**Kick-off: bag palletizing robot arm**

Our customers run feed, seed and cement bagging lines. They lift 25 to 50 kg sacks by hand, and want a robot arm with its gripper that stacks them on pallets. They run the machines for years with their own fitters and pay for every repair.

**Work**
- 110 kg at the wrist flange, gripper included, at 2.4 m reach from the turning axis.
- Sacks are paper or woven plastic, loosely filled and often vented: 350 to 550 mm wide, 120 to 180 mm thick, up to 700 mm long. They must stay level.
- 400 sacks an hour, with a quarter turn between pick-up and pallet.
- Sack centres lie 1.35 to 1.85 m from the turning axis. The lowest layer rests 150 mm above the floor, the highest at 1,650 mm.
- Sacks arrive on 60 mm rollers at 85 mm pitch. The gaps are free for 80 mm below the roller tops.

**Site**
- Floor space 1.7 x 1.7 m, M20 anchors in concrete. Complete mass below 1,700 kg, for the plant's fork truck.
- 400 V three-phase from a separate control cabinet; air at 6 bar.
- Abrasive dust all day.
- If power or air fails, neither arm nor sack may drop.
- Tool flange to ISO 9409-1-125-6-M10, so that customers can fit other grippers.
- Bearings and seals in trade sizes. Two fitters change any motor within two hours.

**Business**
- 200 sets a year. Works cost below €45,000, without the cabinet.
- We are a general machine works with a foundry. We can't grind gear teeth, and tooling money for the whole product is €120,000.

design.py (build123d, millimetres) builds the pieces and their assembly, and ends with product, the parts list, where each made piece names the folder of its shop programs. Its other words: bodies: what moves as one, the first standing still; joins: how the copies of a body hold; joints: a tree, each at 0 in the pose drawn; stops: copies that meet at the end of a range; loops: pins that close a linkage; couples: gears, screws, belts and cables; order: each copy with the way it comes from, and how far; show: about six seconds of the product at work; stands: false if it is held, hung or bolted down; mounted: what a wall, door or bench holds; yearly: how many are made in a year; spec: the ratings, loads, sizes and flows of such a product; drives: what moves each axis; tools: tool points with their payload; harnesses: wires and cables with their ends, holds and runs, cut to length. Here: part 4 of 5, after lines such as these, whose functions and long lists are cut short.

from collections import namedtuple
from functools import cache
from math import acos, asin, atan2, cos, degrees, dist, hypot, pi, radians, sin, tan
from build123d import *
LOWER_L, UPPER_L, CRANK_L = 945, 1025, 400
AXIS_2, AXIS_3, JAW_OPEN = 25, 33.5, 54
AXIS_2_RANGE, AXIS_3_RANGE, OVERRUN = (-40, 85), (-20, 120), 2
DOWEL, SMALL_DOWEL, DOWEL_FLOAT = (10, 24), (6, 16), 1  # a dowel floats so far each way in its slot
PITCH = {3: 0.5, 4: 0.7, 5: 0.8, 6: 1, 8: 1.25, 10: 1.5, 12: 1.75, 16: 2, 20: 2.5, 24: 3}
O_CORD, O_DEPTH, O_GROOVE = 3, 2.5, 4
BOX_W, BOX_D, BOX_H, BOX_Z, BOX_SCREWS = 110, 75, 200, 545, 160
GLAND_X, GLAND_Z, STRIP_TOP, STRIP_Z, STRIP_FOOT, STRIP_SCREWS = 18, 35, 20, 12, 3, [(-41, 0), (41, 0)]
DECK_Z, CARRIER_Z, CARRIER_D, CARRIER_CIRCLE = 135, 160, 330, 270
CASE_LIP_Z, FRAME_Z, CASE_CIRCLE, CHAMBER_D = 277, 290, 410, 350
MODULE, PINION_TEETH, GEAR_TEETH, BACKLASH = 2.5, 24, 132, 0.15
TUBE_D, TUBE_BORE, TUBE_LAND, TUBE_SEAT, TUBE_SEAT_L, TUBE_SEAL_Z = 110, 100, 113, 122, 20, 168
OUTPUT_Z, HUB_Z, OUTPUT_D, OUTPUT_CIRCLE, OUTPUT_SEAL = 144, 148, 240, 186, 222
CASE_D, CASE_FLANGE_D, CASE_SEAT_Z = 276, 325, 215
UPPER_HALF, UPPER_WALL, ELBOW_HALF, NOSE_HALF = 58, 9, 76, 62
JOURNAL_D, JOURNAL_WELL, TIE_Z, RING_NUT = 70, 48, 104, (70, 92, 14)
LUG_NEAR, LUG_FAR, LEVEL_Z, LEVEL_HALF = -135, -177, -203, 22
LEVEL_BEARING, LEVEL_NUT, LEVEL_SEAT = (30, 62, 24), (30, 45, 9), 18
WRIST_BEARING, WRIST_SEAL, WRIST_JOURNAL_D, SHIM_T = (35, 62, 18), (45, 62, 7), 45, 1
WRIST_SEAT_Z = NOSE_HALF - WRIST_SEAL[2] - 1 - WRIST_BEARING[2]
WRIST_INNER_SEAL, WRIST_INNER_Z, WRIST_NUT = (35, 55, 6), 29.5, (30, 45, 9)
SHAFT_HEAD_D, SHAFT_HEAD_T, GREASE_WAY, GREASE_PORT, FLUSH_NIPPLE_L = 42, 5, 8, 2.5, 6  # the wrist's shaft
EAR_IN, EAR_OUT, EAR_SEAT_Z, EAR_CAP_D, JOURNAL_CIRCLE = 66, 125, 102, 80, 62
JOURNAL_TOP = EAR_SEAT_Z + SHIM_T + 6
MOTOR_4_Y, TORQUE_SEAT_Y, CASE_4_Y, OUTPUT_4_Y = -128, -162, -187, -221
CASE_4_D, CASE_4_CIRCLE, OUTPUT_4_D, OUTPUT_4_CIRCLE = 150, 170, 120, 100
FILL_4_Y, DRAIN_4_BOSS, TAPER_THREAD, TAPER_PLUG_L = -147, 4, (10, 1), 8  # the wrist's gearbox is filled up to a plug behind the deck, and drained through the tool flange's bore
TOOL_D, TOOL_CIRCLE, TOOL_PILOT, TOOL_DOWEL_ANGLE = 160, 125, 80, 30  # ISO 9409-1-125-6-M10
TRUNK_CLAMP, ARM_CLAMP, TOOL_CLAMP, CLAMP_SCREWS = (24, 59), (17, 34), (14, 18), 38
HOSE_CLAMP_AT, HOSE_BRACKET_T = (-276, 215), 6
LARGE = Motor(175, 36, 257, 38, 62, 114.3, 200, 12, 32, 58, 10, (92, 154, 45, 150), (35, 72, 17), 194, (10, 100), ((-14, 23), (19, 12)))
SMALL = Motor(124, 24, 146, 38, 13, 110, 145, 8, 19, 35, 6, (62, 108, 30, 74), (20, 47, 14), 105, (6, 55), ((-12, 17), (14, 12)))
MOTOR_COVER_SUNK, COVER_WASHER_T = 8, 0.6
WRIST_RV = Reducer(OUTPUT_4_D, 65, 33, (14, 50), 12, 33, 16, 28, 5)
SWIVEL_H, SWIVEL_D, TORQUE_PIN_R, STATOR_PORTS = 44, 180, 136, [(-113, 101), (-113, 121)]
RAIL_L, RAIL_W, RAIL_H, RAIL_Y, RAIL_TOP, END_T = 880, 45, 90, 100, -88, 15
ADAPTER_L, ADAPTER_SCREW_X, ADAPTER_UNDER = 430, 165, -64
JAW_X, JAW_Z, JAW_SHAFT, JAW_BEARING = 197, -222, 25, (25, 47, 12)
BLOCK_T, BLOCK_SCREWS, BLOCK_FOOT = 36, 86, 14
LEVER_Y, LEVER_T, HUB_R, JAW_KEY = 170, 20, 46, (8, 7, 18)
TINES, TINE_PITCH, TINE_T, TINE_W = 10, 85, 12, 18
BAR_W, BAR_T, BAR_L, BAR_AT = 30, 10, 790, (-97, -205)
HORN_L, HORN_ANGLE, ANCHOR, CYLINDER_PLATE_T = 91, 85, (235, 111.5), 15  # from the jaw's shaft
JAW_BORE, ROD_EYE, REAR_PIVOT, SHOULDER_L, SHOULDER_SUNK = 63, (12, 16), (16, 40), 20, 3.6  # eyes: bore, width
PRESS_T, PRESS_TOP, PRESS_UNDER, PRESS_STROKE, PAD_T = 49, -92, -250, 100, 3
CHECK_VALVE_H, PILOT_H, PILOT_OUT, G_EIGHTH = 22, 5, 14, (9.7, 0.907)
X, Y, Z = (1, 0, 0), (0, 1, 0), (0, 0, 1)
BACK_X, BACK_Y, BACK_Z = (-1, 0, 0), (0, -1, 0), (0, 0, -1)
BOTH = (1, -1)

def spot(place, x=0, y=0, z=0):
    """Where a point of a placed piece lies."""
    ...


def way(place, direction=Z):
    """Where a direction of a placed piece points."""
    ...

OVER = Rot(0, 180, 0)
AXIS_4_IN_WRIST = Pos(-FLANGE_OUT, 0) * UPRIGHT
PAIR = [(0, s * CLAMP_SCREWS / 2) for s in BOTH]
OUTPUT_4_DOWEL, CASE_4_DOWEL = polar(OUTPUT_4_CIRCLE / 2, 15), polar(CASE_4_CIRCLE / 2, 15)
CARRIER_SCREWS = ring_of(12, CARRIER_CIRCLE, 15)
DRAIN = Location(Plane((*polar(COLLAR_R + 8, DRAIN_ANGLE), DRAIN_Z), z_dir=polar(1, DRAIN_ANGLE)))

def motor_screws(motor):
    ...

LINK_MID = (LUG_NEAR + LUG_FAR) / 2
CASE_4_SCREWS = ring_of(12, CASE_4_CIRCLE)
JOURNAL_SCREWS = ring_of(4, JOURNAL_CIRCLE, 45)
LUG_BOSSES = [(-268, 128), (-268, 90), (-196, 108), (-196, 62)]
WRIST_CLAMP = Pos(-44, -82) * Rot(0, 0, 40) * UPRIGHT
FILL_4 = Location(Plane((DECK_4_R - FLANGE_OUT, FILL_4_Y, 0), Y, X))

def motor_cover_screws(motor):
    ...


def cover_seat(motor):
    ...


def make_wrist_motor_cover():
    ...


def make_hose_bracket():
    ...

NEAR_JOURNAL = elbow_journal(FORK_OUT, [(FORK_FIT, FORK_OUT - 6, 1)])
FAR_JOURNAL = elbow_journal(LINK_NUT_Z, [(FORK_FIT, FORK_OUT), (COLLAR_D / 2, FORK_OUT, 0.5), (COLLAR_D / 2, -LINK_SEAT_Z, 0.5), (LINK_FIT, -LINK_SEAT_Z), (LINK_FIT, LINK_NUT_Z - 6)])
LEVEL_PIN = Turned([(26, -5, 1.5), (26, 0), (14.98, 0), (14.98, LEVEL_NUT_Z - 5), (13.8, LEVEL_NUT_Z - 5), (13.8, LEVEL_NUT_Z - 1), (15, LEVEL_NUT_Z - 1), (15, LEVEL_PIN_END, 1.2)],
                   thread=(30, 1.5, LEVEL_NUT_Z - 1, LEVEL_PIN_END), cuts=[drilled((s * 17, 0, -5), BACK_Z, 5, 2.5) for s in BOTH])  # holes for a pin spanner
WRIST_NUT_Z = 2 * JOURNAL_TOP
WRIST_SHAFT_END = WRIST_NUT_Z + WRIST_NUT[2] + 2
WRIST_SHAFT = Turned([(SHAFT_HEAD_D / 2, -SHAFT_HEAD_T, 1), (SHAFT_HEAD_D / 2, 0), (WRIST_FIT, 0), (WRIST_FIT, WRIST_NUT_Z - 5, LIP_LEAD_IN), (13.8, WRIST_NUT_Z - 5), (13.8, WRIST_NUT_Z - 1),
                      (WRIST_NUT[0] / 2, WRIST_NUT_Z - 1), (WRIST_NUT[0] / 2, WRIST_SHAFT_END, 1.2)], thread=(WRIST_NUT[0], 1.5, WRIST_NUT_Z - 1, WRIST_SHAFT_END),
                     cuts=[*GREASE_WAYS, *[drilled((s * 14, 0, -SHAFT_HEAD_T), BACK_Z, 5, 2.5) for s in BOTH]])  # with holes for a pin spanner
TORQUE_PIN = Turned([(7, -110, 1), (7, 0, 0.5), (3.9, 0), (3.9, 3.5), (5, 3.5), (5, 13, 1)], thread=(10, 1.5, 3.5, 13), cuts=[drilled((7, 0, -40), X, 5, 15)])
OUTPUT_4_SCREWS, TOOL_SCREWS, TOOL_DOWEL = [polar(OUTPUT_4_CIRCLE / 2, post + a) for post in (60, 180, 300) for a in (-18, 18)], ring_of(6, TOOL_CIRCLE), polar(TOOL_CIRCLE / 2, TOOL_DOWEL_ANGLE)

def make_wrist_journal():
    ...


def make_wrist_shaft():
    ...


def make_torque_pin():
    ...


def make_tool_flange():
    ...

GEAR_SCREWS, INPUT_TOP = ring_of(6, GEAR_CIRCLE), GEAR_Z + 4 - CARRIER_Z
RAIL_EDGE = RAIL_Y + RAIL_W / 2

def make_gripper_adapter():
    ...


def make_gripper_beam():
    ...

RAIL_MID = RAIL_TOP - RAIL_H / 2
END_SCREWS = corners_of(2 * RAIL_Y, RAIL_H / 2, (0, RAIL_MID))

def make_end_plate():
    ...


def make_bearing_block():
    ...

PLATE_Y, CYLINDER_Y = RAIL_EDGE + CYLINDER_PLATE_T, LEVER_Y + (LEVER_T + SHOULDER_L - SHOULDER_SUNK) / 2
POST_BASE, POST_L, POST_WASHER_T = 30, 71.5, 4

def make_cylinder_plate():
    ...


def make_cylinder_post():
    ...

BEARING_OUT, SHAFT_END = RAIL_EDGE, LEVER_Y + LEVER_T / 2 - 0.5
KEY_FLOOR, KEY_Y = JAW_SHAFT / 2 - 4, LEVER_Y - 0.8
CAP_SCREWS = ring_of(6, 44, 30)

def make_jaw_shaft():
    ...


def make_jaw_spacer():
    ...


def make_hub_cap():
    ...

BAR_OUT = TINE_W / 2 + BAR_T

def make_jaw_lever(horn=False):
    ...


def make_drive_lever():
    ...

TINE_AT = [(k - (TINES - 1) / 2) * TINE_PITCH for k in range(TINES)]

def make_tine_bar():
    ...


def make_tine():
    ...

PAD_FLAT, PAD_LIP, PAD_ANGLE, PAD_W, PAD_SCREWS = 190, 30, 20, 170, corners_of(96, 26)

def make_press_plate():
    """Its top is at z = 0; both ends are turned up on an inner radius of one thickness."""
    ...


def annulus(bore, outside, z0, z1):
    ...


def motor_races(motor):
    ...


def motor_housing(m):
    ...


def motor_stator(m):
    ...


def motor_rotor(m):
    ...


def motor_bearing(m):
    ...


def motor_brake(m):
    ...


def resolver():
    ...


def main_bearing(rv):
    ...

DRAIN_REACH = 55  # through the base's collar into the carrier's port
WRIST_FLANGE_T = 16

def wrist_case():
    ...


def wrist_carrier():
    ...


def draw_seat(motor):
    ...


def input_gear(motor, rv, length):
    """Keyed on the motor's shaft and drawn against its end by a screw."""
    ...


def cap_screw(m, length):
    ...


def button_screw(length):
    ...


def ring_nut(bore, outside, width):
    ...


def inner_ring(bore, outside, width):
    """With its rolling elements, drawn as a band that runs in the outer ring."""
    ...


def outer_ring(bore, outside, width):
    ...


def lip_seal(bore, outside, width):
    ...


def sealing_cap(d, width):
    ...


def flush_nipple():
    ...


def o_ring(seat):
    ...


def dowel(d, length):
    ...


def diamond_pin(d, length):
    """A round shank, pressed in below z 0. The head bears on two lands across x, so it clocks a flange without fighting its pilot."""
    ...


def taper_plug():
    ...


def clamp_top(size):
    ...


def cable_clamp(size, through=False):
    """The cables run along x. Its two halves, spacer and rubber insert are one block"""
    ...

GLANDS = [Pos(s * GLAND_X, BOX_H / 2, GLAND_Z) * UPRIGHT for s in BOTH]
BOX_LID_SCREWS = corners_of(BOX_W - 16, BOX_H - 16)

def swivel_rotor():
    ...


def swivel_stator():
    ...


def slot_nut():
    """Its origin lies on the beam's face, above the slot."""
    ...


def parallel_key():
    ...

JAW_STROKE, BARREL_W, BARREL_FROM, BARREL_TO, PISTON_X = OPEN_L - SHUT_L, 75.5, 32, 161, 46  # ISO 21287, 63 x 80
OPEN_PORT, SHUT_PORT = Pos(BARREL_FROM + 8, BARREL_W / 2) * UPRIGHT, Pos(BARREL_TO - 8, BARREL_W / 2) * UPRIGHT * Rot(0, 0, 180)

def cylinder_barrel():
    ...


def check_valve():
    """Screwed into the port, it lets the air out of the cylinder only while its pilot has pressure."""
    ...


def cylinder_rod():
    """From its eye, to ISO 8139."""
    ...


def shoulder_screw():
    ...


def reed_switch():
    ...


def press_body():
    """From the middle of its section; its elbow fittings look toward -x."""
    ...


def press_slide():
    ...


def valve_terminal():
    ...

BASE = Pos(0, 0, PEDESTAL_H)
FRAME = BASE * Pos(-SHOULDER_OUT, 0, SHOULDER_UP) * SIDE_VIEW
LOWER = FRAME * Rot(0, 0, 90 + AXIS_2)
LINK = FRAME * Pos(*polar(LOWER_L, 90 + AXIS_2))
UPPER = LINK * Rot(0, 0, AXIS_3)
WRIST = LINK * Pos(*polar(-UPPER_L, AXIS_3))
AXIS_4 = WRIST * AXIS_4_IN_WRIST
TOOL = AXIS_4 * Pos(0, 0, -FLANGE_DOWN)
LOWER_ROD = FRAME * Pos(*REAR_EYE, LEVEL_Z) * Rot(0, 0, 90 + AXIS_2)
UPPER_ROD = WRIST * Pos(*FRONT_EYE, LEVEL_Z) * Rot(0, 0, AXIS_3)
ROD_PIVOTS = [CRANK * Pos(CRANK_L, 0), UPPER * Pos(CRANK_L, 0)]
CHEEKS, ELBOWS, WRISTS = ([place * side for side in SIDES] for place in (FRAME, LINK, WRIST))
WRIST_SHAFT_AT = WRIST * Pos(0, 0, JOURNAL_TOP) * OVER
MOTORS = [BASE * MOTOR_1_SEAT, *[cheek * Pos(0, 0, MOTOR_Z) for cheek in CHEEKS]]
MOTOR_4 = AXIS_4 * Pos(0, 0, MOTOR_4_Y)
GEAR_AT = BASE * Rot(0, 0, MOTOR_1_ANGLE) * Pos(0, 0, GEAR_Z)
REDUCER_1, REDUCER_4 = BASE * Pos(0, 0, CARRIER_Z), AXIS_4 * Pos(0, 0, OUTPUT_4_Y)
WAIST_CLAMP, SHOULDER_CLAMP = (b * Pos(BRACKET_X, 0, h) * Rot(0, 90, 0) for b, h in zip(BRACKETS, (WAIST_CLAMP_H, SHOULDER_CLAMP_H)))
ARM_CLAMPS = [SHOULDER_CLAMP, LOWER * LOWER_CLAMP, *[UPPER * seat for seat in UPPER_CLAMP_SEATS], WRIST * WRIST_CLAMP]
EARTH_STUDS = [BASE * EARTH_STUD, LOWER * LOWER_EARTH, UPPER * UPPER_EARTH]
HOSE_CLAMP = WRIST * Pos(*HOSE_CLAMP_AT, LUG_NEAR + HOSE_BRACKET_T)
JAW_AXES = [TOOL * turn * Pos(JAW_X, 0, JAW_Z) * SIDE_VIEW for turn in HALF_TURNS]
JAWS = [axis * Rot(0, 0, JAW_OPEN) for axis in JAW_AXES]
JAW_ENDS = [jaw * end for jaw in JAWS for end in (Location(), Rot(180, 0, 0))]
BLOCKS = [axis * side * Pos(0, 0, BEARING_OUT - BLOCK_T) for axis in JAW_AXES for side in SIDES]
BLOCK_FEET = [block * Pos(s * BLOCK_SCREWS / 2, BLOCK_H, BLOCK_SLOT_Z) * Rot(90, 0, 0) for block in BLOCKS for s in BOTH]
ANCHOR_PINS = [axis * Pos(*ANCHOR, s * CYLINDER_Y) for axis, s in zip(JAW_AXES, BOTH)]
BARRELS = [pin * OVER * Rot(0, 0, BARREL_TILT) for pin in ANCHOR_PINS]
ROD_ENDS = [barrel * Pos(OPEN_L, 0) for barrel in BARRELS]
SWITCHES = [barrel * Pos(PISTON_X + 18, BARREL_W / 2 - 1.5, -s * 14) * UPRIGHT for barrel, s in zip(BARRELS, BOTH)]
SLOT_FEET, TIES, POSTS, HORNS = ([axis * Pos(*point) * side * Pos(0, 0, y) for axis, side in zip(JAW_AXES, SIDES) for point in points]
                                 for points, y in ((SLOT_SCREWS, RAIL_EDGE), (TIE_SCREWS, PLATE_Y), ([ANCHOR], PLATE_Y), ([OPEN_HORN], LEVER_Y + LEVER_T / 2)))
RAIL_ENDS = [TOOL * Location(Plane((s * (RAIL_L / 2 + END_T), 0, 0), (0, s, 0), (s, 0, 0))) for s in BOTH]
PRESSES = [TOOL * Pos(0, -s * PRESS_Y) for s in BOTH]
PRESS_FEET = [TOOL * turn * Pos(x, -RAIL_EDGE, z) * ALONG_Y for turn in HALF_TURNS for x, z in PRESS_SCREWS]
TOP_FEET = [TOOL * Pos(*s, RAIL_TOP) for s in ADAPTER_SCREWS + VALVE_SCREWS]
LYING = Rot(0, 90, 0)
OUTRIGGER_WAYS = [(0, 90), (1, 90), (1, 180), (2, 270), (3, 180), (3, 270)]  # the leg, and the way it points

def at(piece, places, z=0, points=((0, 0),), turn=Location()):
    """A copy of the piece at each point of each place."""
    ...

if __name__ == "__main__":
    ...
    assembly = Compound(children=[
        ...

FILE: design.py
        *at(inner_ring(*WRIST_BEARING), WRISTS, WRIST_SEAT_Z),  # Wrist bearing inner ring
        *at(outer_ring(*WRIST_BEARING), WRISTS, WRIST_SEAT_Z),  # Wrist bearing outer ring
        *at(lip_seal(*WRIST_SEAL), WRISTS, NOSE_HALF, turn=OVER),  # Wrist seal
        *at(lip_seal(*WRIST_INNER_SEAL), WRISTS, WRIST_INNER_Z + WRIST_INNER_SEAL[2], turn=OVER),  # Wrist inner seal
        *at(annulus(WRIST_JOURNAL_D + 0.15, 55, 0, SHIM_T), WRISTS, EAR_SEAT_Z),  # Wrist shim
        *at(make_wrist_journal(), WRISTS),  # Wrist journal
        *at(cap_screw(6, 16), WRISTS, JOURNAL_TOP, JOURNAL_SCREWS),  # Wrist journal screw
        WRIST_SHAFT_AT * make_wrist_shaft(),  # Wrist shaft-1
        *at(ring_nut(*WRIST_NUT), WRIST_SHAFT_AT, WRIST_NUT_Z),  # Wrist lock nut
        *at(flush_nipple(), [WRIST_SHAFT_AT * Pos(0, 0, -SHAFT_HEAD_T) * OVER, WRIST_SHAFT_AT * Pos(0, 0, WRIST_SHAFT_END)]),  # Wrist grease nipple
        *at(sealing_cap(EAR_CAP_D, 18), WRISTS, JOURNAL_TOP),  # Wrist cap
        *at(cap_screw(6, 25), ARM_CLAMPS[4], -12, PAIR, OVER),  # Wrist clamp screw
        *at(make_hose_bracket(), WRIST, LUG_NEAR),  # Hose bracket
        *at(cap_screw(6, 16), WRIST, LUG_NEAR + HOSE_BRACKET_T, LUG_BOSSES[:2]),  # Hose bracket screw
        HOSE_CLAMP * cable_clamp(TOOL_CLAMP, True),  # Hose clamp-1
        *at(cap_screw(6, 35), HOSE_CLAMP, clamp_top(TOOL_CLAMP), PAIR),  # Hose clamp screw
        REDUCER_4 * wrist_case(),  # Wrist reducer case-1
        REDUCER_4 * wrist_carrier(),  # Wrist reducer carrier-1
        *[REDUCER_4 * Pos(0, 0, z) * main_bearing(WRIST_RV) for z in WRIST_RV.races],  # Wrist main bearing
        MOTOR_4 * input_gear(SMALL, WRIST_RV, MOTOR_4_Y - OUTPUT_4_Y - 5),  # Wrist input gear-1
        *at(cap_screw(*SMALL.draw), MOTOR_4, draw_seat(SMALL), turn=OVER),  # Wrist draw screw
        *at(o_ring(CASE_4_D), AXIS_4, CASE_4_Y + 6),  # Wrist reducer O-ring

        *at(dowel(*SMALL_DOWEL), [REDUCER_4 * Pos(*OUTPUT_4_DOWEL), AXIS_4 * Pos(*CASE_4_DOWEL, CASE_4_Y)], -SMALL_DOWEL[1] / 2),  # Wrist dowel
        *at(cap_screw(8, 30), AXIS_4, CASE_4_Y - WRIST_FLANGE_T, CASE_4_SCREWS, OVER),  # Wrist case screw
        *at(taper_plug(), [WRIST * FILL_4, REDUCER_4 * Pos(0, 0, -DRAIN_4_BOSS) * OVER]),  # Wrist oil plug
        MOTOR_4 * motor_housing(SMALL),  # Wrist motor housing-1
        MOTOR_4 * motor_stator(SMALL),  # Wrist motor stator-1
        MOTOR_4 * motor_rotor(SMALL),  # Wrist motor rotor-1
        *[MOTOR_4 * Pos(0, 0, z) * motor_bearing(SMALL) for z in motor_races(SMALL)],  # Wrist motor bearing
        MOTOR_4 * motor_brake(SMALL),  # Wrist motor brake-1
        *at(resolver(), MOTOR_4, SMALL.length - 12),  # Wrist motor resolver
        *at(o_ring(SMALL.pilot), MOTOR_4, -5),  # Wrist motor O-ring
        *at(cap_screw(8, 25), MOTOR_4, SMALL.block, motor_screws(SMALL)),  # Wrist motor screw
        *at(make_wrist_motor_cover(), MOTOR_4, SMALL.length),  # Wrist motor cover
        *at(annulus(5.3, 10, 0, COVER_WASHER_T), MOTOR_4, cover_seat(SMALL), motor_cover_screws(SMALL)),  # Wrist motor cover lock washer
        *at(cap_screw(5, 40), MOTOR_4, cover_seat(SMALL) + COVER_WASHER_T, motor_cover_screws(SMALL)),  # Wrist motor cover screw
        TOOL * make_tool_flange(),  # Tool flange-1
        *at(cap_screw(8, 30), TOOL, 12, OUTPUT_4_SCREWS, OVER),  # Tool flange screw

        *at(diamond_pin(*DOWEL), [TOOL * Pos(*TOOL_DOWEL, z) * Rot(0, 0, TOOL_DOWEL_ANGLE) * turn for z, turn in ((0, Rot(180, 0, 0)), (-SWIVEL_H, Location()))]),  # Tool dowel
        TOOL * swivel_rotor(),  # Swivel rotor-1
        TOOL * swivel_stator(),  # Swivel stator-1
        *at(make_torque_pin(), AXIS_4, TORQUE_SEAT_Y, [(0, TORQUE_PIN_R)]),  # Torque pin
        TOOL * make_gripper_adapter(),  # Gripper adapter-1
        *at(cap_screw(10, 80), TOOL, ADAPTER_UNDER, TOOL_SCREWS, OVER),  # Gripper screw
        *at(make_gripper_beam(), TOOL, RAIL_MID, [(0, -RAIL_Y), (0, RAIL_Y)]),  # Gripper beam
        *at(slot_nut(), TOP_FEET + BLOCK_FEET + PRESS_FEET + SLOT_FEET),  # Slot nut
        *at(cap_screw(8, 25), TOP_FEET[:4], BLOCK_FOOT),  # Adapter screw
        *at(make_end_plate(), [RAIL_ENDS[0] * Pos(0, 0, -z) for z in (END_T, RAIL_L + 2 * END_T)]),  # End plate
        *at(cap_screw(8, 30), RAIL_ENDS, 0, END_SCREWS),  # End plate screw
        *at(make_bearing_block(), BLOCKS),  # Bearing block
        *at(cap_screw(8, 25), BLOCK_FEET, BLOCK_FOOT),  # Bearing block screw
        *at(inner_ring(*JAW_BEARING), BLOCKS, BLOCK_T - JAW_BEARING[2]),  # Jaw bearing inner ring
        *at(outer_ring(*JAW_BEARING), BLOCKS, BLOCK_T - JAW_BEARING[2]),  # Jaw bearing outer ring
        *at(make_jaw_shaft(), JAWS),  # Jaw shaft
        *at(make_jaw_spacer(), JAW_ENDS, BEARING_OUT),  # Jaw spacer
        *at(parallel_key(), JAW_ENDS, KEY_Y, [(KEY_FLOOR, 0)]),  # Jaw key
        *at(make_drive_lever(), [jaw * Pos(0, 0, s * LEVER_Y) for jaw, s in zip(JAWS, BOTH)], -LEVER_T / 2),  # Drive lever
        *at(make_jaw_lever(), [jaw * Pos(0, 0, -s * LEVER_Y) for jaw, s in zip(JAWS, BOTH)], -LEVER_T / 2),  # Jaw lever
        *at(make_hub_cap(), JAW_ENDS, LEVER_Y + LEVER_T / 2),  # Hub cap
        *at(cap_screw(10, 25), JAW_ENDS, LEVER_Y + LEVER_T / 2 + 6),  # Jaw shaft screw
        *at(cap_screw(4, 20), JAW_ENDS, LEVER_Y + LEVER_T / 2 + 6, CAP_SCREWS),  # Hub cap screw
        *at(make_tine_bar(), JAWS, 0, [(BAR_OUT - BAR_T / 2, y) for y in BAR_AT]),  # Tine bar
        *at(cap_screw(8, 20), [jaw * Pos(TINE_W / 2, y, s * LEVER_Y) for jaw in JAWS for y in BAR_AT for s in BOTH], turn=Rot(0, -90, 0)),  # Tine bar screw
        *at(make_tine(), [jaw * Pos(0, 0, z) for jaw in JAWS for z in TINE_AT], -TINE_T / 2),  # Tine
        *at(button_screw(20), [jaw * Pos(BAR_OUT, y, z) for jaw in JAWS for y in BAR_AT for z in TINE_AT], turn=LYING),  # Tine screw
        *at(make_cylinder_plate(), [axis * Pos(0, 0, z) for axis, z in zip(JAW_AXES, (RAIL_EDGE, -PLATE_Y))]),  # Cylinder plate
        *at(cap_screw(8, 25), SLOT_FEET, CYLINDER_PLATE_T),  # Cylinder plate screw
        *at(cap_screw(8, 30), TIES),  # Block tie screw
        *at(make_cylinder_post(), POSTS),  # Cylinder post
        *at(annulus(10.5, 25, 0, POST_WASHER_T), POSTS, POST_L),  # Cylinder post washer
        *at(cap_screw(10, 90), POSTS, POST_L + POST_WASHER_T),  # Cylinder post screw
        *at(cylinder_barrel(), BARRELS),  # Jaw cylinder barrel
        *at(cylinder_rod(), ROD_ENDS),  # Jaw cylinder rod
        *at(check_valve(), [barrel * SHUT_PORT for barrel in BARRELS]),  # Jaw check valve
        *at(shoulder_screw(), HORNS, SHOULDER_L - SHOULDER_SUNK),  # Rod eye screw
        *at(reed_switch(), SWITCHES),  # Jaw switch
        *at(press_body(), PRESSES),  # Press cylinder body
        *at(press_slide(), PRESSES),  # Press cylinder slide
        *at(cap_screw(8, 60), PRESS_FEET, PRESS_T),  # Press cylinder screw
        *at(make_press_plate(), PRESSES, PRESS_UNDER),  # Press plate
        *at(button_screw(12), PRESSES, PRESS_UNDER - PAD_T, PAD_SCREWS, OVER),  # Press plate screw
        TOOL * valve_terminal(),  # Valve terminal-1
        *at(cap_screw(8, 16), TOP_FEET[4:], 5),  # Valve terminal screw
    ])


# ======== Pieces
WHITE, BLACK, RED = "#ecebe6 paint", "#141416 paint", "#a5182f paint"
IRON, CAST_ALU, STEEL, SHAFT, C45, ALU = "ductile iron", "aluminium A356", "mild steel S235", "alloy steel 42CrMo4", "steel C45", "aluminium 6061-T6"
STRONG_ALU = "aluminium 7075-T6"


def made(material, finish, *names):
    return {name: {"folder": name.lower().replace(" ", "_"), "material": material, "finish": finish} for name in names}


def bought(name, finish, grams, material="steel", threads=()):
    return {"bought": name, "finish": finish, "material": material, "grams": grams, **({"threads": list(threads)} if threads else {})}


def thread(male, d, pitch, z0, z1, centres=((0, 0),), place=Location()):
    return [{"male": male, "d": d, "pitch": pitch, "from": spot(place, *c, z0), "to": spot(place, *c, z1)} for c in centres]


def bearing(name, sold_as, grams):
    return {f"{name} {ring} ring": bought(sold_as, "steel", grams / 2, "bearing steel 100Cr6") for ring in ("inner", "outer")}


def motor_parts(name, m, sold_as, grams):
    finishes = (("housing", WHITE), ("stator", "copper"), ("rotor", "steel"), ("bearing", "steel"), ("brake", "blackened steel"), ("resolver", "brass"))
    taps = {"housing": thread(False, 5, PITCH[5], m.length, m.length - 14, motor_cover_screws(m)), "rotor": thread(False, m.draw[0], PITCH[m.draw[0]], -m.reach, 2 * m.draw[0] - m.reach)}
    return {f"{name} {part}": bought(sold_as, finish, g, threads=taps.get(part, ())) for (part, finish), g in zip(finishes, grams)}


# Motors and reducers are built to the robot maker's order, so their flanges and ratios are no catalogue's
WAIST_REDUCER = "hollow cycloidal reducer 27:1, 3136 N m, 7840 N m peak, sealed, with main bearings and drain port"
SHOULDER_REDUCER = "cycloidal reducer 185:1, 3136 N m, 7840 N m peak, sealed, with main bearings and input gear"
WRIST_REDUCER = "cycloidal reducer 57:1, 412 N m, 1030 N m peak, sealed, with main bearings, input gear and drain port"
SWIVEL = "rotary union with slip ring for ISO 9409-1-125, 1 air way 10 bar, 8 rings 24 V 2 A"
JAW_CYLINDER = "double-acting pneumatic cylinder ISO 21287 63 x 80, 10 bar, with rear eye, rod eye, a push-in tee in its rear port and a 24 V reed switch"
PRESS_CYLINDER = "double-acting guided pneumatic cylinder 32 x 100, 10 bar, with push-in fittings"
# Cap screws are of class 12.9. Screws and threaded pins get thread locker, covers get flange sealant, and the lines in the bay's grommet are bedded in it
CAP_SCREWS_BY_SIZE = {
    "M3x8": ["Board screw"], "M3x16": ["Button guard screw"], "M4x10": ["Power socket screw", "Terminal strip screw"], "M4x20": ["Hub cap screw", "Junction lid screw"],
    "M5x40": ["Motor cover screw", "Wrist motor cover screw"], "M6x12": ["Junction box screw", "Bracket screw", "Earth screw"],
    "M6x16": ["Connector plate screw", "Bracket clamp screw", "Wrist journal screw", "Hose bracket screw", "Damper screw"], "M6x20": ["Upper arm clamp screw", "Link cover screw"],
    "M6x25": ["Wrist clamp screw"], "M6x35": ["Hose clamp screw"], "M6x40": ["Lower arm clamp screw"], "M6x45": ["Board cover screw"], "M6x55": ["Wrist draw screw"], "M6x85": ["Base clamp screw"],
    "M8x16": ["Valve terminal screw"], "M8x20": ["Tine bar screw"], "M8x25": ["Centre gear screw", "Wrist motor screw", "Adapter screw", "Bearing block screw", "Cylinder plate screw"],
    "M8x30": ["Wrist case screw", "Tool flange screw", "End plate screw", "Block tie screw"], "M8x60": ["Press cylinder screw"], "M10x25": ["Jaw shaft screw"], "M10x30": ["Stop pin screw"],
    "M10x80": ["Gripper screw"], "M10x90": ["Cylinder post screw"], "M10x100": ["Shoulder draw screw"], "M12x30": ["Rod pin screw"], "M12x35": ["Waist case screw"], "M12x65": ["Gearbox cover screw"], "M12x80": ["Motor screw"],
    "M16x50": ["Waist carrier screw"], "M16x130": ["Shoulder carrier screw"],
}
PIECES = {
    **made(STEEL, BLACK, "Front foot", "Rear foot", "Leg", "Box leg", "Top rail", "Floor beam", "Outrigger", "End cap", "Gusset", "Cable duct", "Top plate", "Mounting plate"),
    **made(IRON, WHITE, "Base", "Frame", "Gearbox cover", "Lower arm", "Crank", "Upper arm", "Drive rod", "Elbow link", "Lower levelling rod", "Upper levelling rod", "Wrist housing"),
    **made(CAST_ALU, WHITE, "Motor cover", "Wrist motor cover", "Board cover"),
    **made(CAST_ALU, BLACK, "Gripper adapter"),
    **made(STEEL, "zinc steel", "Connector plate", "Waist cable bracket", "Shoulder cable bracket"),
    **made(STEEL, "#c9b26b paint", "Hose bracket"),
    **made(STEEL, "steel", "Cable tube"),
    **made(SHAFT, "steel", "Centre gear", "Waist pinion", "Near elbow journal", "Far elbow journal", "Elbow spacer", "Wrist journal", "Wrist shaft"),
    **made(SHAFT, WHITE, "Rod pin", "Rod sleeve", "Levelling pin", "Stop pin"),
    **made(SHAFT, "blackened steel", "Cylinder post"),
    **made(C45, "zinc steel", "Levelling spacer", "Torque pin", "Jaw shaft", "Jaw spacer"),
    **made(C45, "blackened steel", "Tool flange", "Hub cap"),
    **made(ALU, WHITE, "Elbow cover", "Link cover"),
    **made(ALU, "aluminium", "End plate", "Bearing block"),
    **made(STRONG_ALU, "aluminium", "Cylinder plate", "Tine bar"),
    **made(STRONG_ALU, RED, "Drive lever", "Jaw lever"),
    **made("aluminium 6063-T6", "aluminium", "Gripper beam"),
    **made("structural steel S355", BLACK, "Tine"),
    **made("stainless steel 304", "stainless steel", "Press plate"),
    **made("acetal (POM)", "black plastic", "Button guard"),
    **made("FR4", "green plastic", "Measuring board", "Brake release board"),
    **{name: {"bought": f"ISO4762 {size}"} for size, names in CAP_SCREWS_BY_SIZE.items() for name in names},
    "Tine screw": {"bought": "ISO7380 M6x20"}, "Press plate screw": {"bought": "ISO7380 M6x12"}, "Pinion set screw": {"bought": "ISO4026 M6x8"},
    "Base bolt": {"bought": "ISO4017 M24x80", "finish": "blackened steel"}, "Base washer": {"bought": "ISO7089 M24"},
    "Elbow cover set screw": {"bought": "ISO4026 M5x12"}, "Guide pin": {"bought": "ISO2338 20x60"}, "Tool dowel": bought("diamond locating pin 10 x 24, hardened and ground", "steel", 13),
    "Reducer dowel": {"bought": "ISO2338 10x24"}, "Wrist dowel": {"bought": "ISO2338 6x16"}, "Cable gland": {"bought": "GLAND M12", "finish": "black plastic"},
    "Tie rod": {"bought": "ROD M20x266"}, "Tie rod washer": {"bought": "ISO7089 M20"}, "Tie rod nut": {"bought": "ISO7040 M20"},
    **{name: {"bought": f"ORING {seat - 2 * O_DEPTH:g}x{O_CORD}"} for name, seat in
       (("Cable tube O-ring", TUBE_LAND), ("Waist O-ring", CHAMBER_D), ("Carrier O-ring", OUTPUT_SEAL), ("Gearbox O-ring", CASE_D),
        ("Motor O-ring", LARGE.pilot), ("Wrist reducer O-ring", CASE_4_D), ("Wrist motor O-ring", SMALL.pilot))},
    **motor_parts("Motor", LARGE, "AC servo motor 400 V 5 kW, 20 N m, 48 N m peak, 3800 rpm, with 24 V brake of 36 N m, resolver, M23 power socket and M12 resolver socket", (5500, 9000, 5500, 290, 2800, 200)),
    **motor_parts("Wrist motor", SMALL, "AC servo motor 400 V 1.5 kW, 5 N m, 15 N m peak, 4000 rpm, with 24 V brake of 8 N m, resolver, M17 power socket and M12 resolver socket", (1700, 2400, 1300, 110, 1000, 200)),
    "Waist reducer carrier": bought(WAIST_REDUCER, "steel", 50000, threads=thread(False, 16, PITCH[16], 0, 32, CARRIER_SCREWS)
                                    + thread(False, 16, 1.5, 12 - DRAIN_REACH, -DRAIN_REACH - 3, place=Pos(0, 0, -CARRIER_Z) * DRAIN)),
    "Waist reducer case": bought(WAIST_REDUCER, WHITE, 24000), "Waist main bearing": bought(WAIST_REDUCER, "steel", 1400),
    "Waist reducer input": bought(WAIST_REDUCER, "steel", 6000, threads=thread(False, 8, PITCH[8], INPUT_TOP, INPUT_TOP - 18, GEAR_SCREWS)),
    "Shoulder reducer carrier": bought(SHOULDER_REDUCER, "steel", 27500), "Shoulder reducer case": bought(SHOULDER_REDUCER, "blackened steel", 14500),
    "Shoulder main bearing": bought(SHOULDER_REDUCER, "steel", 1200), "Shoulder input gear": bought(SHOULDER_REDUCER, "steel", 900),
    "Wrist reducer carrier": bought(WRIST_REDUCER, "steel", 4400, threads=thread(False, 8, PITCH[8], 0, 13.5, OUTPUT_4_SCREWS) + thread(False, *TAPER_THREAD, -DRAIN_4_BOSS, TAPER_PLUG_L - DRAIN_4_BOSS)),
    "Wrist reducer case": bought(WRIST_REDUCER, WHITE, 4200), "Wrist main bearing": bought(WRIST_REDUCER, "steel", 350), "Wrist input gear": bought(WRIST_REDUCER, "steel", 220),
    **bearing("Crank bearing", "ball bearing 6028-2RS C3, 140 x 210 x 33", 3500),
    **bearing("Elbow bearing", "tapered roller bearing 32011, 55 x 90 x 23", 560),
    **bearing("Link bearing", "double-row ball bearing 3014-2RS, 70 x 110 x 30", 950),
    **bearing("Rod bearing", "sealed spherical roller bearing BS2-2208-2RS, 40 x 80 x 28", 570),
    **bearing("Levelling bearing", "double-row ball bearing 3206-2RS, 30 x 62 x 24", 290),
    **bearing("Wrist bearing", "tapered roller bearing 32007, 35 x 62 x 18", 230),
    **bearing("Jaw bearing", "sealed ball bearing 6005-2RS, 25 x 47 x 12", 80),
    "Waist seal": bought("shaft seal 110 x 130 x 12", "black rubber", 70, "rubber NBR"), "Elbow seal": bought("shaft seal 70 x 90 x 8", "black rubber", 30, "rubber NBR"),
    "Elbow inner seal": bought("shaft seal 50 x 80 x 8", "black rubber", 35, "rubber NBR"), "Wrist seal": bought("shaft seal 45 x 62 x 7", "black rubber", 15, "rubber NBR"),
    "Wrist shim": bought("shim rings DIN 988 45 x 55, picked to about 1 thick", "steel", 6),
    "Wrist inner seal": bought("shaft seal 35 x 55 x 6", "black rubber", 15, "rubber NBR"),
    "Wrist grease nipple": bought("flush grease nipple DIN 3405 A M10 x 1", "zinc steel", 5, threads=thread(True, *TAPER_THREAD, 0, -FLUSH_NIPPLE_L)),
    "Grease nipple": bought("grease nipple DIN 71412 A M6", "zinc steel", 3, threads=thread(True, 6, PITCH[6], 0, -5.5)),
    "Rod circlip": bought("circlip DIN 472 80 x 2.5", "blackened steel", 22, "spring steel") | {"flexible": True},
    "Levelling circlip": bought("circlip DIN 472 62 x 2", "blackened steel", 11, "spring steel") | {"flexible": True},
    "Damper": bought("polyurethane damper 50 x 30 x 24, 95 Shore A, on a steel sole", "black rubber", 70, "TPU"),
    "Bay grommet": bought("split cable grommet 44 x 19", "black rubber", 35, "rubber EPDM"),
    "Levelling cap": bought("sealing end cap 62", WHITE, 35), "Wrist cap": bought("sealing end cap 80", WHITE, 60),
    "Elbow ring nut": bought("ring nut with locking insert KMK 14, M70 x 2", "steel", 220, threads=thread(False, 70, 2, 0, RING_NUT[2])),
    **{name: bought("ring nut with locking insert KMK 6, M30 x 1.5", "steel", 50, threads=thread(False, nut[0], 1.5, 0, nut[2])) for name, nut in (("Levelling lock nut", LEVEL_NUT), ("Wrist lock nut", WRIST_NUT))},
    **{name: bought("screw plug DIN 908 M16 x 1.5 with sealing ring", finish, 30, threads=thread(True, 16, 1.5, 0, -12)) for name, finish in (("Oil plug", "blackened steel"), ("Filling plug", WHITE))},
    "Wrist oil plug": bought("screw plug DIN 906 M10 x 1 with a sealing taper thread", WHITE, 4, threads=thread(True, *TAPER_THREAD, 0, -TAPER_PLUG_L)),
    "Oil drain coupling": bought("oil drain coupling M16 x 1.5 with dust cap", "#161c3a plastic", 110, threads=thread(True, 16, 1.5, 0, -12)),
    "Waist drain coupling": bought("oil drain coupling with dust cap, on a long nipple with a sealing taper thread M16 x 1.5", "#161c3a plastic", 150,
                                   threads=thread(True, 16, 1.5, 12 - DRAIN_REACH, -DRAIN_REACH)),
    "Buffer": bought("rubber-metal buffer 62 x 32 x 16 with M8 stud", "black rubber", 70, "rubber NR", thread(True, 8, PITCH[8], 0, -12)),
    "Base cable clamp": bought("split cable clamp 24 with rubber insert, through holes", "grey plastic", 70, "PA6"),
    "Waist cable clamp": bought("split cable clamp 24 with rubber insert, M6 inserts", "grey plastic", 80, "PA6", thread(False, 6, 1, 0, 20, PAIR)),
    "Arm cable clamp": bought("split cable clamp 17 with rubber insert, M6 inserts", "grey plastic", 50, "PA6", thread(False, 6, 1, 0, 20, PAIR)),
    "Hose clamp": bought("split cable clamp 14 with rubber insert, through holes", "#c9b26b plastic", 35, "PA6"),
    "Earth lock washer": bought("serrated lock washer DIN 6798 A 6.4", "zinc steel", 0.4),
    **{f"{name} cover lock washer": bought("serrated lock washer DIN 6798 A 5.3", "zinc steel", 0.3) for name in ("Motor", "Wrist motor")},  # they earth the covers
    "Power socket": bought("heavy-duty bulkhead socket 16 B, 32 poles and a leading earth contact, 500 V 16 A", "grey paint", 260, "aluminium"),
    "Signal socket": bought("M23 panel socket, 12 poles, M20 x 1.5", "nickel", 50, "brass", thread(True, 20, 1.5, 0, -16)),
    "Air inlet": bought("push-in bulkhead fitting 8 mm, M16 x 1.5", "nickel", 30, "brass", thread(True, 16, 1.5, 0, -16)),
    "Brake button": bought("sealed push button 12 mm, 24 V 3 A, on two board pins 5.08 apart", "black plastic", 3, "PA6"),
    "Button boot": bought("flanged sealing boot for a push button's plunger of 6", "black rubber", 0.4, "silicone"),
    "Junction box": bought("junction box 200 x 110 x 75, IP65", "#c3c5cc plastic", 230, "ABS", thread(False, 4, PITCH[4], BOX_D - 15, BOX_D - 30, BOX_LID_SCREWS)
                           + thread(False, 4, PITCH[4], STRIP_Z, 3, STRIP_SCREWS) + [hole for seat in GLANDS for hole in thread(False, 12, 1.5, 0, -3, place=seat)]),
    "Terminal strip": bought("strip of eight spring terminals 1.5 mm2, bridged in pairs, with screw flanges", "grey plastic", 70, "PA6"),
    "Junction lid": bought("lid for junction box 200 x 110", "#c3c5cc plastic", 110, "ABS"),
    "Swivel rotor": bought(SWIVEL, BLACK, 2100, "aluminium"), "Swivel stator": bought(SWIVEL, "#c9b26b paint", 900, "aluminium"),
    "Slot nut": bought("slot nut M8 for slot 10", "zinc steel", 18, threads=thread(False, 8, PITCH[8], -1, -11.3)),
    "Jaw key": bought("parallel key DIN 6885 A 8 x 7 x 18", "steel", 8),
    "Cylinder post washer": bought("thick washer DIN 7349 10.5", "zinc steel", 13),
    "Rod eye screw": bought("shoulder screw ISO 7379 12 x 20, M10", "blackened steel", 42, threads=thread(True, 10, 1.5, -SHOULDER_L, -SHOULDER_L - 16)),
    "Jaw cylinder barrel": bought(JAW_CYLINDER, "aluminium", 1450, "aluminium", thread(False, *G_EIGHTH, 0, -7, place=SHUT_PORT)), "Jaw cylinder rod": bought(JAW_CYLINDER, "chrome", 450),
    "Jaw check valve": bought("pilot-operated check valve with throttle, G 1/8, 10 bar, push-in 6, pilot 4", "nickel", 30, "brass", thread(True, *G_EIGHTH, 0, -5.5)),
    "Jaw switch": bought(JAW_CYLINDER, "black plastic", 2, "PA6"),
    "Press cylinder body": bought(PRESS_CYLINDER, "aluminium", 1600, "aluminium"),
    "Press cylinder slide": bought(PRESS_CYLINDER, "steel", 1100, threads=thread(False, 6, 1, PRESS_UNDER, PRESS_UNDER + 12, PAD_SCREWS)),
    "Valve terminal": bought("enclosed valve terminal 24 V 6 W, a non-return valve and a pressure switch at its inlet, two bistable 5/2 valves with exhaust throttles, "
                             "a pressure regulator for the second, two inputs", "#5b5e66 paint", 2800, "aluminium"),
}
PIECES["Wrist housing"]["threads"] = thread(False, 10, 1.5, TORQUE_SEAT_Y, TORQUE_SEAT_Y + 16, [(0, TORQUE_PIN_R)], AXIS_4_IN_WRIST)
for name, piece in (("Torque pin", TORQUE_PIN), ("Near elbow journal", NEAR_JOURNAL), ("Far elbow journal", FAR_JOURNAL), ("Levelling pin", LEVEL_PIN), ("Wrist shaft", WRIST_SHAFT)):
    PIECES[name]["threads"] = thread(True, *piece.thread)
for name in ("Gearbox cover screw", "Motor screw", "Motor cover screw", "Wrist motor screw", "Wrist motor cover screw", "Waist case screw", "Link cover screw", "Board cover screw"):
    PIECES[name]["finish"] = WHITE  # painted with the arm


# ======== Bodies, joins and joints
def first(count, *names):
    return [f"{name}-{k + 1}" for name in names for k in range(count)]


def nth(k, *names):
    return [f"{name}-{k}" for name in names]


def lot(k, count, name):
    """The k-th set of so many copies."""
    return first(k * count, name)[-count:]


def rings(k, name):
    return nth(k, f"{name} inner ring", f"{name} outer ring")


def motor_case(k, name="Motor"):
    return [*nth(k, f"{name} housing", f"{name} stator", f"{name} brake", f"{name} resolver"), *lot(k, 2, f"{name} bearing")]


def motor_fitted(k, name="Motor"):
    return [*motor_case(k, name), *nth(k, f"{name} O-ring", f"{name} cover"), *lot(k, 4, f"{name} screw"), *lot(k, 4, f"{name} cover lock washer"), *lot(k, 4, f"{name} cover screw")]


def level_pin_set(k):
    return nth(k, "Levelling pin", "Levelling spacer", "Levelling bearing inner ring", "Levelling lock nut")


def rod_pin_set(k):
    return nth(k, "Rod pin", "Rod sleeve", "Rod pin screw", "Rod bearing inner ring")


HANDS, PLATES = {1: "right", 2: "left"}, {1: "near", 2: "far"}
BODIES = {
    "base": ["Base-1"],
    "frame": [*first(1, "Frame", "Stop pin", "Stop pin screw", "Waist reducer case", "Waist seal", "Waist O-ring", "Bay grommet", "Board cover", "Measuring board", "Brake release board", "Button guard", "Waist cable bracket",
                     "Shoulder cable bracket", "Waist cable clamp", "Arm cable clamp"), *first(2, "Waist main bearing", "Shoulder reducer case", "Gearbox O-ring", "Gearbox cover"),
              *first(4, "Shoulder main bearing", "Board cover screw", "Brake button", "Button boot", "Bracket screw", "Bracket clamp screw"), *first(15, "Waist case screw"), *first(32, "Gearbox cover screw"),
              "Oil plug-1", *first(3, "Filling plug"), *first(2, "Oil drain coupling"), *first(8, "Board screw"), *first(6, "Button guard screw"), *first(4, "Damper", "Damper screw"), *first(6, "Reducer dowel")[1::2],
              *motor_fitted(1), *motor_fitted(2), *motor_fitted(3), *level_pin_set(1)],
    "centre gear": [*first(1, "Centre gear", "Waist reducer input"), *first(6, "Centre gear screw")],
    "rotor 1": first(1, "Motor rotor", "Waist pinion", "Pinion set screw"),
    "rotor 2": ["Motor rotor-2", "Shoulder input gear-1", "Shoulder draw screw-1"],
    "rotor 3": ["Motor rotor-3", "Shoulder input gear-2", "Shoulder draw screw-2"],
    "lower arm": [*first(1, "Lower arm", "Shoulder reducer carrier", "Carrier O-ring", "Crank bearing outer ring", "Near elbow journal", "Far elbow journal", "Tie rod", "Elbow cover", "Elbow spacer",
                         "Link bearing inner ring"), *first(2, "Lower arm clamp screw", "Elbow bearing inner ring", "Tie rod washer", "Tie rod nut", "Elbow ring nut", "Elbow cover set screw", "Buffer"),
                  *lot(1, 9, "Shoulder carrier screw"), "Reducer dowel-3", *nth(2, "Arm cable clamp", "Earth lock washer", "Earth screw")],
    "crank": ["Crank-1", "Shoulder reducer carrier-2", "Carrier O-ring-2", "Crank bearing inner ring-1", "Reducer dowel-5", *lot(2, 9, "Shoulder carrier screw"), *rod_pin_set(1)],
    "drive rod": ["Drive rod-1", *first(2, "Rod bearing outer ring", "Rod circlip")],
    "upper arm": ["Upper arm-1", *nth(3, "Buffer", "Earth lock washer", "Earth screw"), *lot(2, 2, "Arm cable clamp"), *first(4, "Upper arm clamp screw"),
                  *first(2, "Elbow bearing outer ring", "Elbow seal", "Elbow inner seal", "Grease nipple", "Wrist bearing outer ring", "Wrist seal", "Wrist inner seal"), *rod_pin_set(2)],
    "elbow link": [*first(1, "Elbow link", "Link bearing outer ring", "Link cover"), *first(4, "Link cover screw"), *level_pin_set(2), *level_pin_set(3)],
    "lower rod": ["Lower levelling rod-1", *first(2, "Levelling bearing outer ring", "Levelling circlip", "Levelling cap")],
    "upper rod": ["Upper levelling rod-1", *lot(2, 2, "Levelling bearing outer ring"), *lot(2, 2, "Levelling circlip"), *lot(2, 2, "Levelling cap")],
    "wrist": [*first(1, "Wrist housing", "Hose bracket", "Hose clamp", "Wrist reducer case", "Wrist reducer O-ring", "Wrist oil plug", "Swivel stator", "Torque pin", "Wrist shaft", "Wrist lock nut"), "Arm cable clamp-5", "Wrist dowel-2",
              *first(2, "Wrist bearing inner ring", "Wrist shim", "Wrist journal", "Wrist grease nipple", "Wrist cap", "Wrist clamp screw", "Hose bracket screw", "Hose clamp screw", "Wrist main bearing"),
              *first(8, "Wrist journal screw"), *first(12, "Wrist case screw"), *motor_fitted(1, "Wrist motor"), *level_pin_set(4)],
    "rotor 4": first(1, "Wrist motor rotor", "Wrist input gear", "Wrist draw screw"),
    "gripper": [*first(1, "Tool flange", "Wrist reducer carrier", "Wrist dowel", "Swivel rotor", "Gripper adapter", "Valve terminal"), "Wrist oil plug-2",
                *first(2, "Tool dowel", "Gripper beam", "End plate", "Cylinder plate", "Cylinder post", "Cylinder post washer", "Cylinder post screw", "Press cylinder body", "Valve terminal screw"),
                *first(4, "Adapter screw", "Bearing block", "Block tie screw", "Jaw bearing outer ring"), *first(6, "Tool flange screw", "Gripper screw"),
                *first(8, "End plate screw", "Bearing block screw", "Cylinder plate screw", "Press cylinder screw"), *first(30, "Slot nut")],
    **{f"{hand} jaw": [*nth(k, "Jaw shaft", "Drive lever", "Jaw lever", "Rod eye screw"), *lot(k, 12, "Hub cap screw"), *lot(k, 4, "Tine bar screw"), *lot(k, TINES, "Tine"), *lot(k, 2 * TINES, "Tine screw"),
                       *[copy for name in ("Jaw bearing inner ring", "Jaw spacer", "Jaw key", "Hub cap", "Jaw shaft screw", "Tine bar") for copy in lot(k, 2, name)]] for k, hand in HANDS.items()},
    **{f"{hand} barrel": nth(k, "Jaw cylinder barrel", "Jaw switch", "Jaw check valve") for k, hand in HANDS.items()},
    **{f"{hand} piston": nth(k, "Jaw cylinder rod") for k, hand in HANDS.items()},
    **{f"{side} press": [*nth(k, "Press cylinder slide", "Press plate"), *lot(k, 4, "Press plate screw")] for k, side in PLATES.items()},
}

LEGS, FEET = [*first(3, "Leg"), "Box leg-1"], ["Rear foot-1", "Front foot-1", "Rear foot-2", "Front foot-2"]
SPANS = [(0, 1), (1, 3), (3, 2), (2, 0)]  # the legs that each rail and beam joins
WELDS = [  # MAG fillet welds
    *zip(LEGS, FEET), *[(leg, "Top plate-1") for leg in LEGS], ("Mounting plate-1", "Top plate-1"), ("Cable duct-1", "Leg-1"),
    *[(f"{name}-{k + 1}", LEGS[leg]) for name in ("Top rail", "Floor beam") for k, span in enumerate(SPANS) for leg in span], *[(rail, "Top plate-1") for rail in first(4, "Top rail")],
    *[pair for k, (leg, _) in enumerate(OUTRIGGER_WAYS, 1) for pair in ((f"Outrigger-{k}", LEGS[leg]), (f"Outrigger-{k}", FEET[leg]), (f"End cap-{k}", f"Outrigger-{k}"),
                                                                       *[(gusset, other) for gusset in lot(k, 2, "Gusset") for other in (f"Outrigger-{k}", LEGS[leg])])],
]

LEVEL_RODS = ["Lower levelling rod-1"] * 2 + ["Upper levelling rod-1"] * 2
ELBOW_JOURNALS = first(1, "Near elbow journal", "Far elbow journal")
PRESS_FITS = [
    *[(pin, "Mounting plate-1") for pin in first(2, "Guide pin")], ("Waist seal-1", "Frame-1"), ("Tool dowel-1", "Tool flange-1"), ("Tool dowel-2", "Gripper adapter-1"),
    *zip([*first(6, "Reducer dowel"), *first(2, "Wrist dowel")],
         [f"{name} reducer {part}-{k}" for name, k in (("Waist", 1), ("Shoulder", 1), ("Shoulder", 2), ("Wrist", 1)) for part in ("carrier", "case")]),
    ("Crank bearing inner ring-1", "Crank-1"),
    *[(copy, "Upper arm-1") for copy in first(2, "Elbow bearing outer ring", "Elbow seal", "Elbow inner seal", "Wrist bearing outer ring", "Wrist seal", "Wrist inner seal")],
    *[(journal, "Lower arm-1") for journal in ELBOW_JOURNALS],
    *[(ring, "Drive rod-1") for ring in first(2, "Rod bearing outer ring")], *[(cap, "Wrist housing-1") for cap in first(2, "Wrist cap")],
    *zip(first(4, "Levelling bearing outer ring"), LEVEL_RODS), *zip(first(4, "Levelling cap"), LEVEL_RODS), *zip(first(4, "Jaw bearing outer ring"), first(4, "Bearing block")),
]
JOINS = [*[[*pair, "weld"] for pair in WELDS], *[[*pair, "press"] for pair in PRESS_FITS],
         *[[button, "Brake release board-1", "solder"] for button in first(4, "Brake button")], ["Bay grommet-1", "Frame-1", "snap"],
         *[[clip, "Drive rod-1", "snap"] for clip in first(2, "Rod circlip")], *[[*pair, "snap"] for pair in zip(first(4, "Levelling circlip"), LEVEL_RODS)]]


def hinge(name, on, moves, place, span=None, **more):
    return {"name": name, "type": "hinge", "on": on, "moves": moves, "at": spot(place), "axis": way(place), **({"range": span} if span else {}), **more}


def pin_loop(a, b, place):
    return {"between": [a, b], "at": spot(place), "axis": way(place)}


# The controller keeps the arms 25 to 155 degrees apart, and the gripper off the frame and the pedestal. The last 5 degrees at each end
# of axis 3 are reached only with axis 2 moved along; both ranges stand here as if they were independent
JOINTS = [
    hinge("axis 1", "base", "frame", REDUCER_1, [-165, 165]),
    hinge("axis 2", "frame", "lower arm", FRAME, [limit - AXIS_2 for limit in AXIS_2_RANGE], after={"axis 3": 22.5 - AXIS_3}),
    hinge("axis 3", "frame", "crank", FRAME, [limit - AXIS_3 for limit in AXIS_3_RANGE], after={"axis 2": 50 - AXIS_2}),
    hinge("elbow", "lower arm", "upper arm", LINK),
    hinge("drive rod", "crank", "drive rod", ROD_PIVOTS[0]),
    hinge("elbow link", "lower arm", "elbow link", LINK * Pos(0, 0, LINK_MID)),
    hinge("lower rod", "frame", "lower rod", LOWER_ROD),
    hinge("wrist pivot", "upper arm", "wrist", WRIST),
    hinge("upper rod", "elbow link", "upper rod", UPPER_ROD * Pos(UPPER_L, 0)),
    hinge("axis 4", "wrist", "gripper", REDUCER_4, [-300, 300]),
    hinge("centre gear", "frame", "centre gear", GEAR_AT),
    *[hinge(f"rotor {k}", "frame", f"rotor {k}", motor) for k, motor in enumerate(MOTORS, 1)],
    hinge("rotor 4", "wrist", "rotor 4", MOTOR_4),
    *[joint for k, hand in HANDS.items() for joint in (
        hinge(f"{hand} jaw", "gripper", f"{hand} jaw", JAWS[k - 1], [-JAW_OPEN, 0]),
        hinge(f"{hand} barrel", "gripper", f"{hand} barrel", ANCHOR_PINS[k - 1]),
        {"name": f"{hand} piston", "type": "slide", "on": f"{hand} barrel", "moves": f"{hand} piston", "at": spot(BARRELS[k - 1], 100), "axis": way(BARRELS[k - 1], X), "range": [-JAW_STROKE, 0]})],
    *[{"name": f"{side} press", "type": "slide", "on": "gripper", "moves": f"{side} press", "at": spot(PRESSES[k - 1], z=PRESS_UNDER), "axis": BACK_Z, "range": [0, PRESS_STROKE]}
      for k, side in PLATES.items()],
]
LOOPS = [pin_loop("drive rod", "upper arm", ROD_PIVOTS[1]), pin_loop("lower rod", "elbow link", LOWER_ROD * Pos(LOWER_L, 0)), pin_loop("upper rod", "wrist", UPPER_ROD),
         *[pin_loop(f"{hand} piston", f"{hand} jaw", ROD_ENDS[k - 1]) for k, hand in HANDS.items()]]
COUPLES = [
    {"follows": "centre gear", "drive": "axis 1", "ratio": 27, "between": first(1, "Waist reducer input", "Waist reducer carrier"), "unit": True},
    {"follows": "rotor 1", "drive": "centre gear", "ratio": -GEAR_TEETH / PINION_TEETH, "between": first(1, "Waist pinion", "Centre gear")},
    *[{"follows": f"rotor {k + 1}", "drive": f"axis {k + 1}", "ratio": ratio, "between": nth(k, "Shoulder input gear", "Shoulder reducer carrier"), "unit": True} for k, ratio in ((1, 185), (2, -185))],
    {"follows": "rotor 4", "drive": "axis 4", "ratio": 57, "between": first(1, "Wrist input gear", "Wrist reducer carrier"), "unit": True},
]
# Motor torque x ratio x 0.85. The jaws work at 6 bar and the press plates at 2: a sack of 50 kg and the plates ask 35 N m of a jaw at rest, and 105 at 1.3 g sideways.
# A jaw's cylinder is rated at the jaw's shaft, in the shut position
DRIVES = [
    *[{"joint": f"axis {k}", "by": nth(k, "Motor stator", "Motor rotor"), "rated": rated, "peak": peak, "speed": speed, "brake": True}
      for k, rated, peak, speed in ((1, 2520, 6000, 145), (2, 3130, 7500, 110), (3, 3130, 7500, 120))],
    {"joint": "axis 4", "by": first(1, "Wrist motor stator", "Wrist motor rotor"), "rated": 240, "peak": 720, "speed": 400, "brake": True},
    *[{"joint": f"{hand} jaw", "by": nth(k, "Jaw cylinder barrel", "Jaw cylinder rod"), "rated": 135, "peak": 158, "speed": 120} for k, hand in HANDS.items()],
    *[{"joint": f"{side} press", "by": nth(k, "Press cylinder body", "Press cylinder slide"), "rated": 135, "peak": 160, "speed": 300} for k, side in PLATES.items()],
]


# ======== Order of assembly
def put(copies, direction=None, travel=100):
    return {"put": [copies] if isinstance(copies, str) else copies, **({"from": direction, "travel": travel} if direction else {})}


def each(copies, direction, travel=100):
    return [put(copy, direction, travel) for copy in copies]


def group(name, steps, direction, travel):
    return [{"group": name, "steps": steps}, put("@" + name, direction, travel)]


def threaded_in(copy, place, *moves):
    return {"put": [copy], "path": [way(place, move) for move in moves]}


NEAR, FAR = BACK_Y, Y
OUTWARD = {1: NEAR, 2: FAR}


def motor_steps(k, out, name="Motor", geared=()):
    back = tuple(-v for v in out)
    return [*group(f"{name} {k}", [put([*motor_case(k, name), f"{name} rotor-{k}"]), put(f"{name} O-ring-{k}", back), *geared], out, 400),
            *each([lot(k, 4, f"{name} screw"), f"{name} cover-{k}", lot(k, 4, f"{name} cover lock washer"), lot(k, 4, f"{name} cover screw")], out, 320)]


def shoulder_steps(k):
    reducer = [*nth(k, "Shoulder reducer case", "Shoulder reducer carrier"), *lot(k, 2, "Shoulder main bearing")]
    return [*group(f"shoulder reducer {k}", [put(reducer), put([f"Carrier O-ring-{k}", *lot(k + 1, 2, "Reducer dowel")], OUTWARD[3 - k])], OUTWARD[k], 200),
            *each([lot(k, 9, "Shoulder carrier screw"), *nth(k, "Gearbox O-ring", "Gearbox cover"), lot(k, 16, "Gearbox cover screw"),
                   nth(k, "Filling plug", "Oil drain coupling")], OUTWARD[k], 200),
            *motor_steps(k + 1, OUTWARD[k], geared=each(nth(k, "Shoulder input gear", "Shoulder draw screw"), OUTWARD[3 - k], 130))]


def level_rod_steps(k, name):
    pivots = (2 * k - 1, 2 * k)
    return [put(lot(k, 2, "Levelling spacer"), FAR), *group(name, [put(name + "-1"), *[put(rings(p, "Levelling bearing"), FAR) for p in pivots], put(lot(k, 2, "Levelling circlip"), FAR)], FAR, 90),
            *each([lot(k, 2, "Levelling lock nut"), lot(k, 2, "Levelling cap")], FAR, 60)]


def jaw_steps(k):
    jaw, steps = JAWS[k - 1], [put(f"Jaw shaft-{k}")]
    for end, lever in zip((2 * k - 1, 2 * k), nth(k, "Drive lever", "Jaw lever")[::BOTH[k - 1]]):
        out = way(JAW_ENDS[end - 1])
        tied = each([f"Cylinder plate-{k}", lot(k, 2, "Block tie screw")], out) if lever == f"Drive lever-{k}" else []
        steps += [*group(f"block {end}", [put(f"Bearing block-{end}"), put(rings(end, "Jaw bearing"), out), *tied], out, 140), put(f"Jaw spacer-{end}", out),
                  put(f"Jaw key-{end}", way(jaw, X)), *each([lever, *nth(end, "Hub cap", "Jaw shaft screw"), lot(end, 6, "Hub cap screw")], out)]
    steps += [*each([lot(k, 2, "Tine bar"), lot(k, 4, "Tine bar screw"), lot(k, TINES, "Tine")], way(jaw, BACK_X)), put(lot(k, 2 * TINES, "Tine screw"), way(jaw, X), 40)]
    return [*group(f"jaw {k}", steps, BACK_Z, 200), put(lot(k, 4, "Bearing block screw"), BACK_Z, 35),
            *each([lot(k, 4, "Cylinder plate screw"), f"Cylinder post-{k}", nth(k, "Jaw cylinder barrel", "Jaw cylinder rod", "Jaw switch"),
                   *nth(k, "Cylinder post washer", "Cylinder post screw", "Rod eye screw")], NEAR), put(f"Jaw check valve-{k}", way(BARRELS[k - 1] * SHUT_PORT), 40)]


GRIPPER_STEPS = [
    put("Gripper adapter-1"), put(first(2, "Gripper beam"), BACK_Z), put(first(30, "Slot nut"), X, RAIL_L), put(first(4, "Adapter screw"), Z),
    *[step for k, out in ((1, X), (2, BACK_X)) for step in each([f"End plate-{k}", lot(k, 4, "End plate screw")], out)],
    *jaw_steps(1), *jaw_steps(2),
    *[step for k in PLATES for step in each([nth(k, "Press cylinder body", "Press cylinder slide"), lot(k, 4, "Press cylinder screw")], OUTWARD[k])],
    *each([first(2, "Press plate"), first(8, "Press plate screw")], BACK_Z), *each(["Valve terminal-1", first(2, "Valve terminal screw"), "Tool dowel-2", first(1, "Swivel rotor", "Swivel stator")], Z),
]
WRIST_STEPS = [
    put("Wrist housing-1"), put("Levelling pin-4", NEAR),
    *group("wrist reducer", [put([*first(1, "Wrist reducer case", "Wrist reducer carrier"), *first(2, "Wrist main bearing")]), put("Wrist dowel-1", BACK_Z),
                             put(["Wrist reducer O-ring-1", "Wrist dowel-2"], Z)], BACK_Z, 120),
    *each([first(12, "Wrist case screw"), "Tool flange-1", first(6, "Tool flange screw"), "Tool dowel-1", "Torque pin-1", "Wrist oil plug-2"], BACK_Z), put("Wrist oil plug-1", X, 30),
    *motor_steps(1, Z, "Wrist motor", each(first(1, "Wrist input gear", "Wrist draw screw"), BACK_Z)),
    *each(["Hose bracket-1", first(2, "Hose bracket screw")], NEAR),
]


def earth_steps(k):
    return each(nth(k, "Earth lock washer", "Earth screw"), way(EARTH_STUDS[k - 1]), 150)


UPPER_ARM_STEPS = [
    put("Upper arm-1"), put("Buffer-3", way(UPPER, Y)), put(first(2, "Grease nipple"), way(UPPER, BACK_Y)),
    *[step for k in OUTWARD for step in each([*nth(k, "Elbow inner seal", "Wrist inner seal"), rings(k, "Elbow bearing"), rings(k, "Wrist bearing"), *nth(k, "Elbow seal", "Wrist seal")], OUTWARD[k])],
]
LOWER_ARM_STEPS = [put("Lower arm-1"), put(first(2, "Buffer"), way(LOWER, BACK_Y)), *group("crank", [put("Crank-1"), put(rings(1, "Crank bearing"), NEAR)], FAR, 300)]
WAIST_STEPS = [
    put([*first(1, "Waist reducer carrier", "Waist reducer case", "Waist reducer input"), *first(2, "Waist main bearing")]), put("Reducer dowel-1", BACK_Z),
    *each(["Reducer dowel-2", "Waist O-ring-1", "Centre gear-1", first(6, "Centre gear screw"), "Frame-1"], Z, 200), put(first(15, "Waist case screw"), BACK_Z, 180),
]
# The harness is drawn in from the base to the wrist with its clamps loose; then they and its earth lugs are screwed down. It comes out the same way.
HARNESS_STEPS = [
    put("Base cable clamp-1", BACK_Z, 200), threaded_in("Waist cable clamp-1", BASE, (0, 0, 60), (600, 0, 0)), put("Arm cable clamp-1", BACK_X, 80),
    threaded_in("Arm cable clamp-2", LOWER, (0, 34, 0), (40, 0, 0), (0, 0, 200)),
    threaded_in("Arm cable clamp-3", UPPER, (0, 0, -26), (100, 0, 0), (0, -180, 0)), threaded_in("Arm cable clamp-4", UPPER, (0, 0, -26), (85, 10, 0), (0, 200, 0)),
    threaded_in("Arm cable clamp-5", WRIST * WRIST_CLAMP, (0, 0, 1), (50, 0, 0), (0, 0, -250)), put("Hose clamp-1", NEAR),
    put(first(2, "Base clamp screw"), BACK_Z, 200), *[put(lot(k, 2, "Bracket clamp screw"), way(place, BACK_Z), 30) for k, place in ((1, WAIST_CLAMP), (2, SHOULDER_CLAMP))],
    put(first(2, "Lower arm clamp screw"), way(LOWER, BACK_Y)), put(first(4, "Upper arm clamp screw"), NEAR), put(first(2, "Wrist clamp screw"), way(ARM_CLAMPS[4], BACK_Z)),
    put(first(2, "Hose clamp screw"), NEAR), *earth_steps(1), *earth_steps(2), *earth_steps(3), put("Bay grommet-1", NEAR),
]
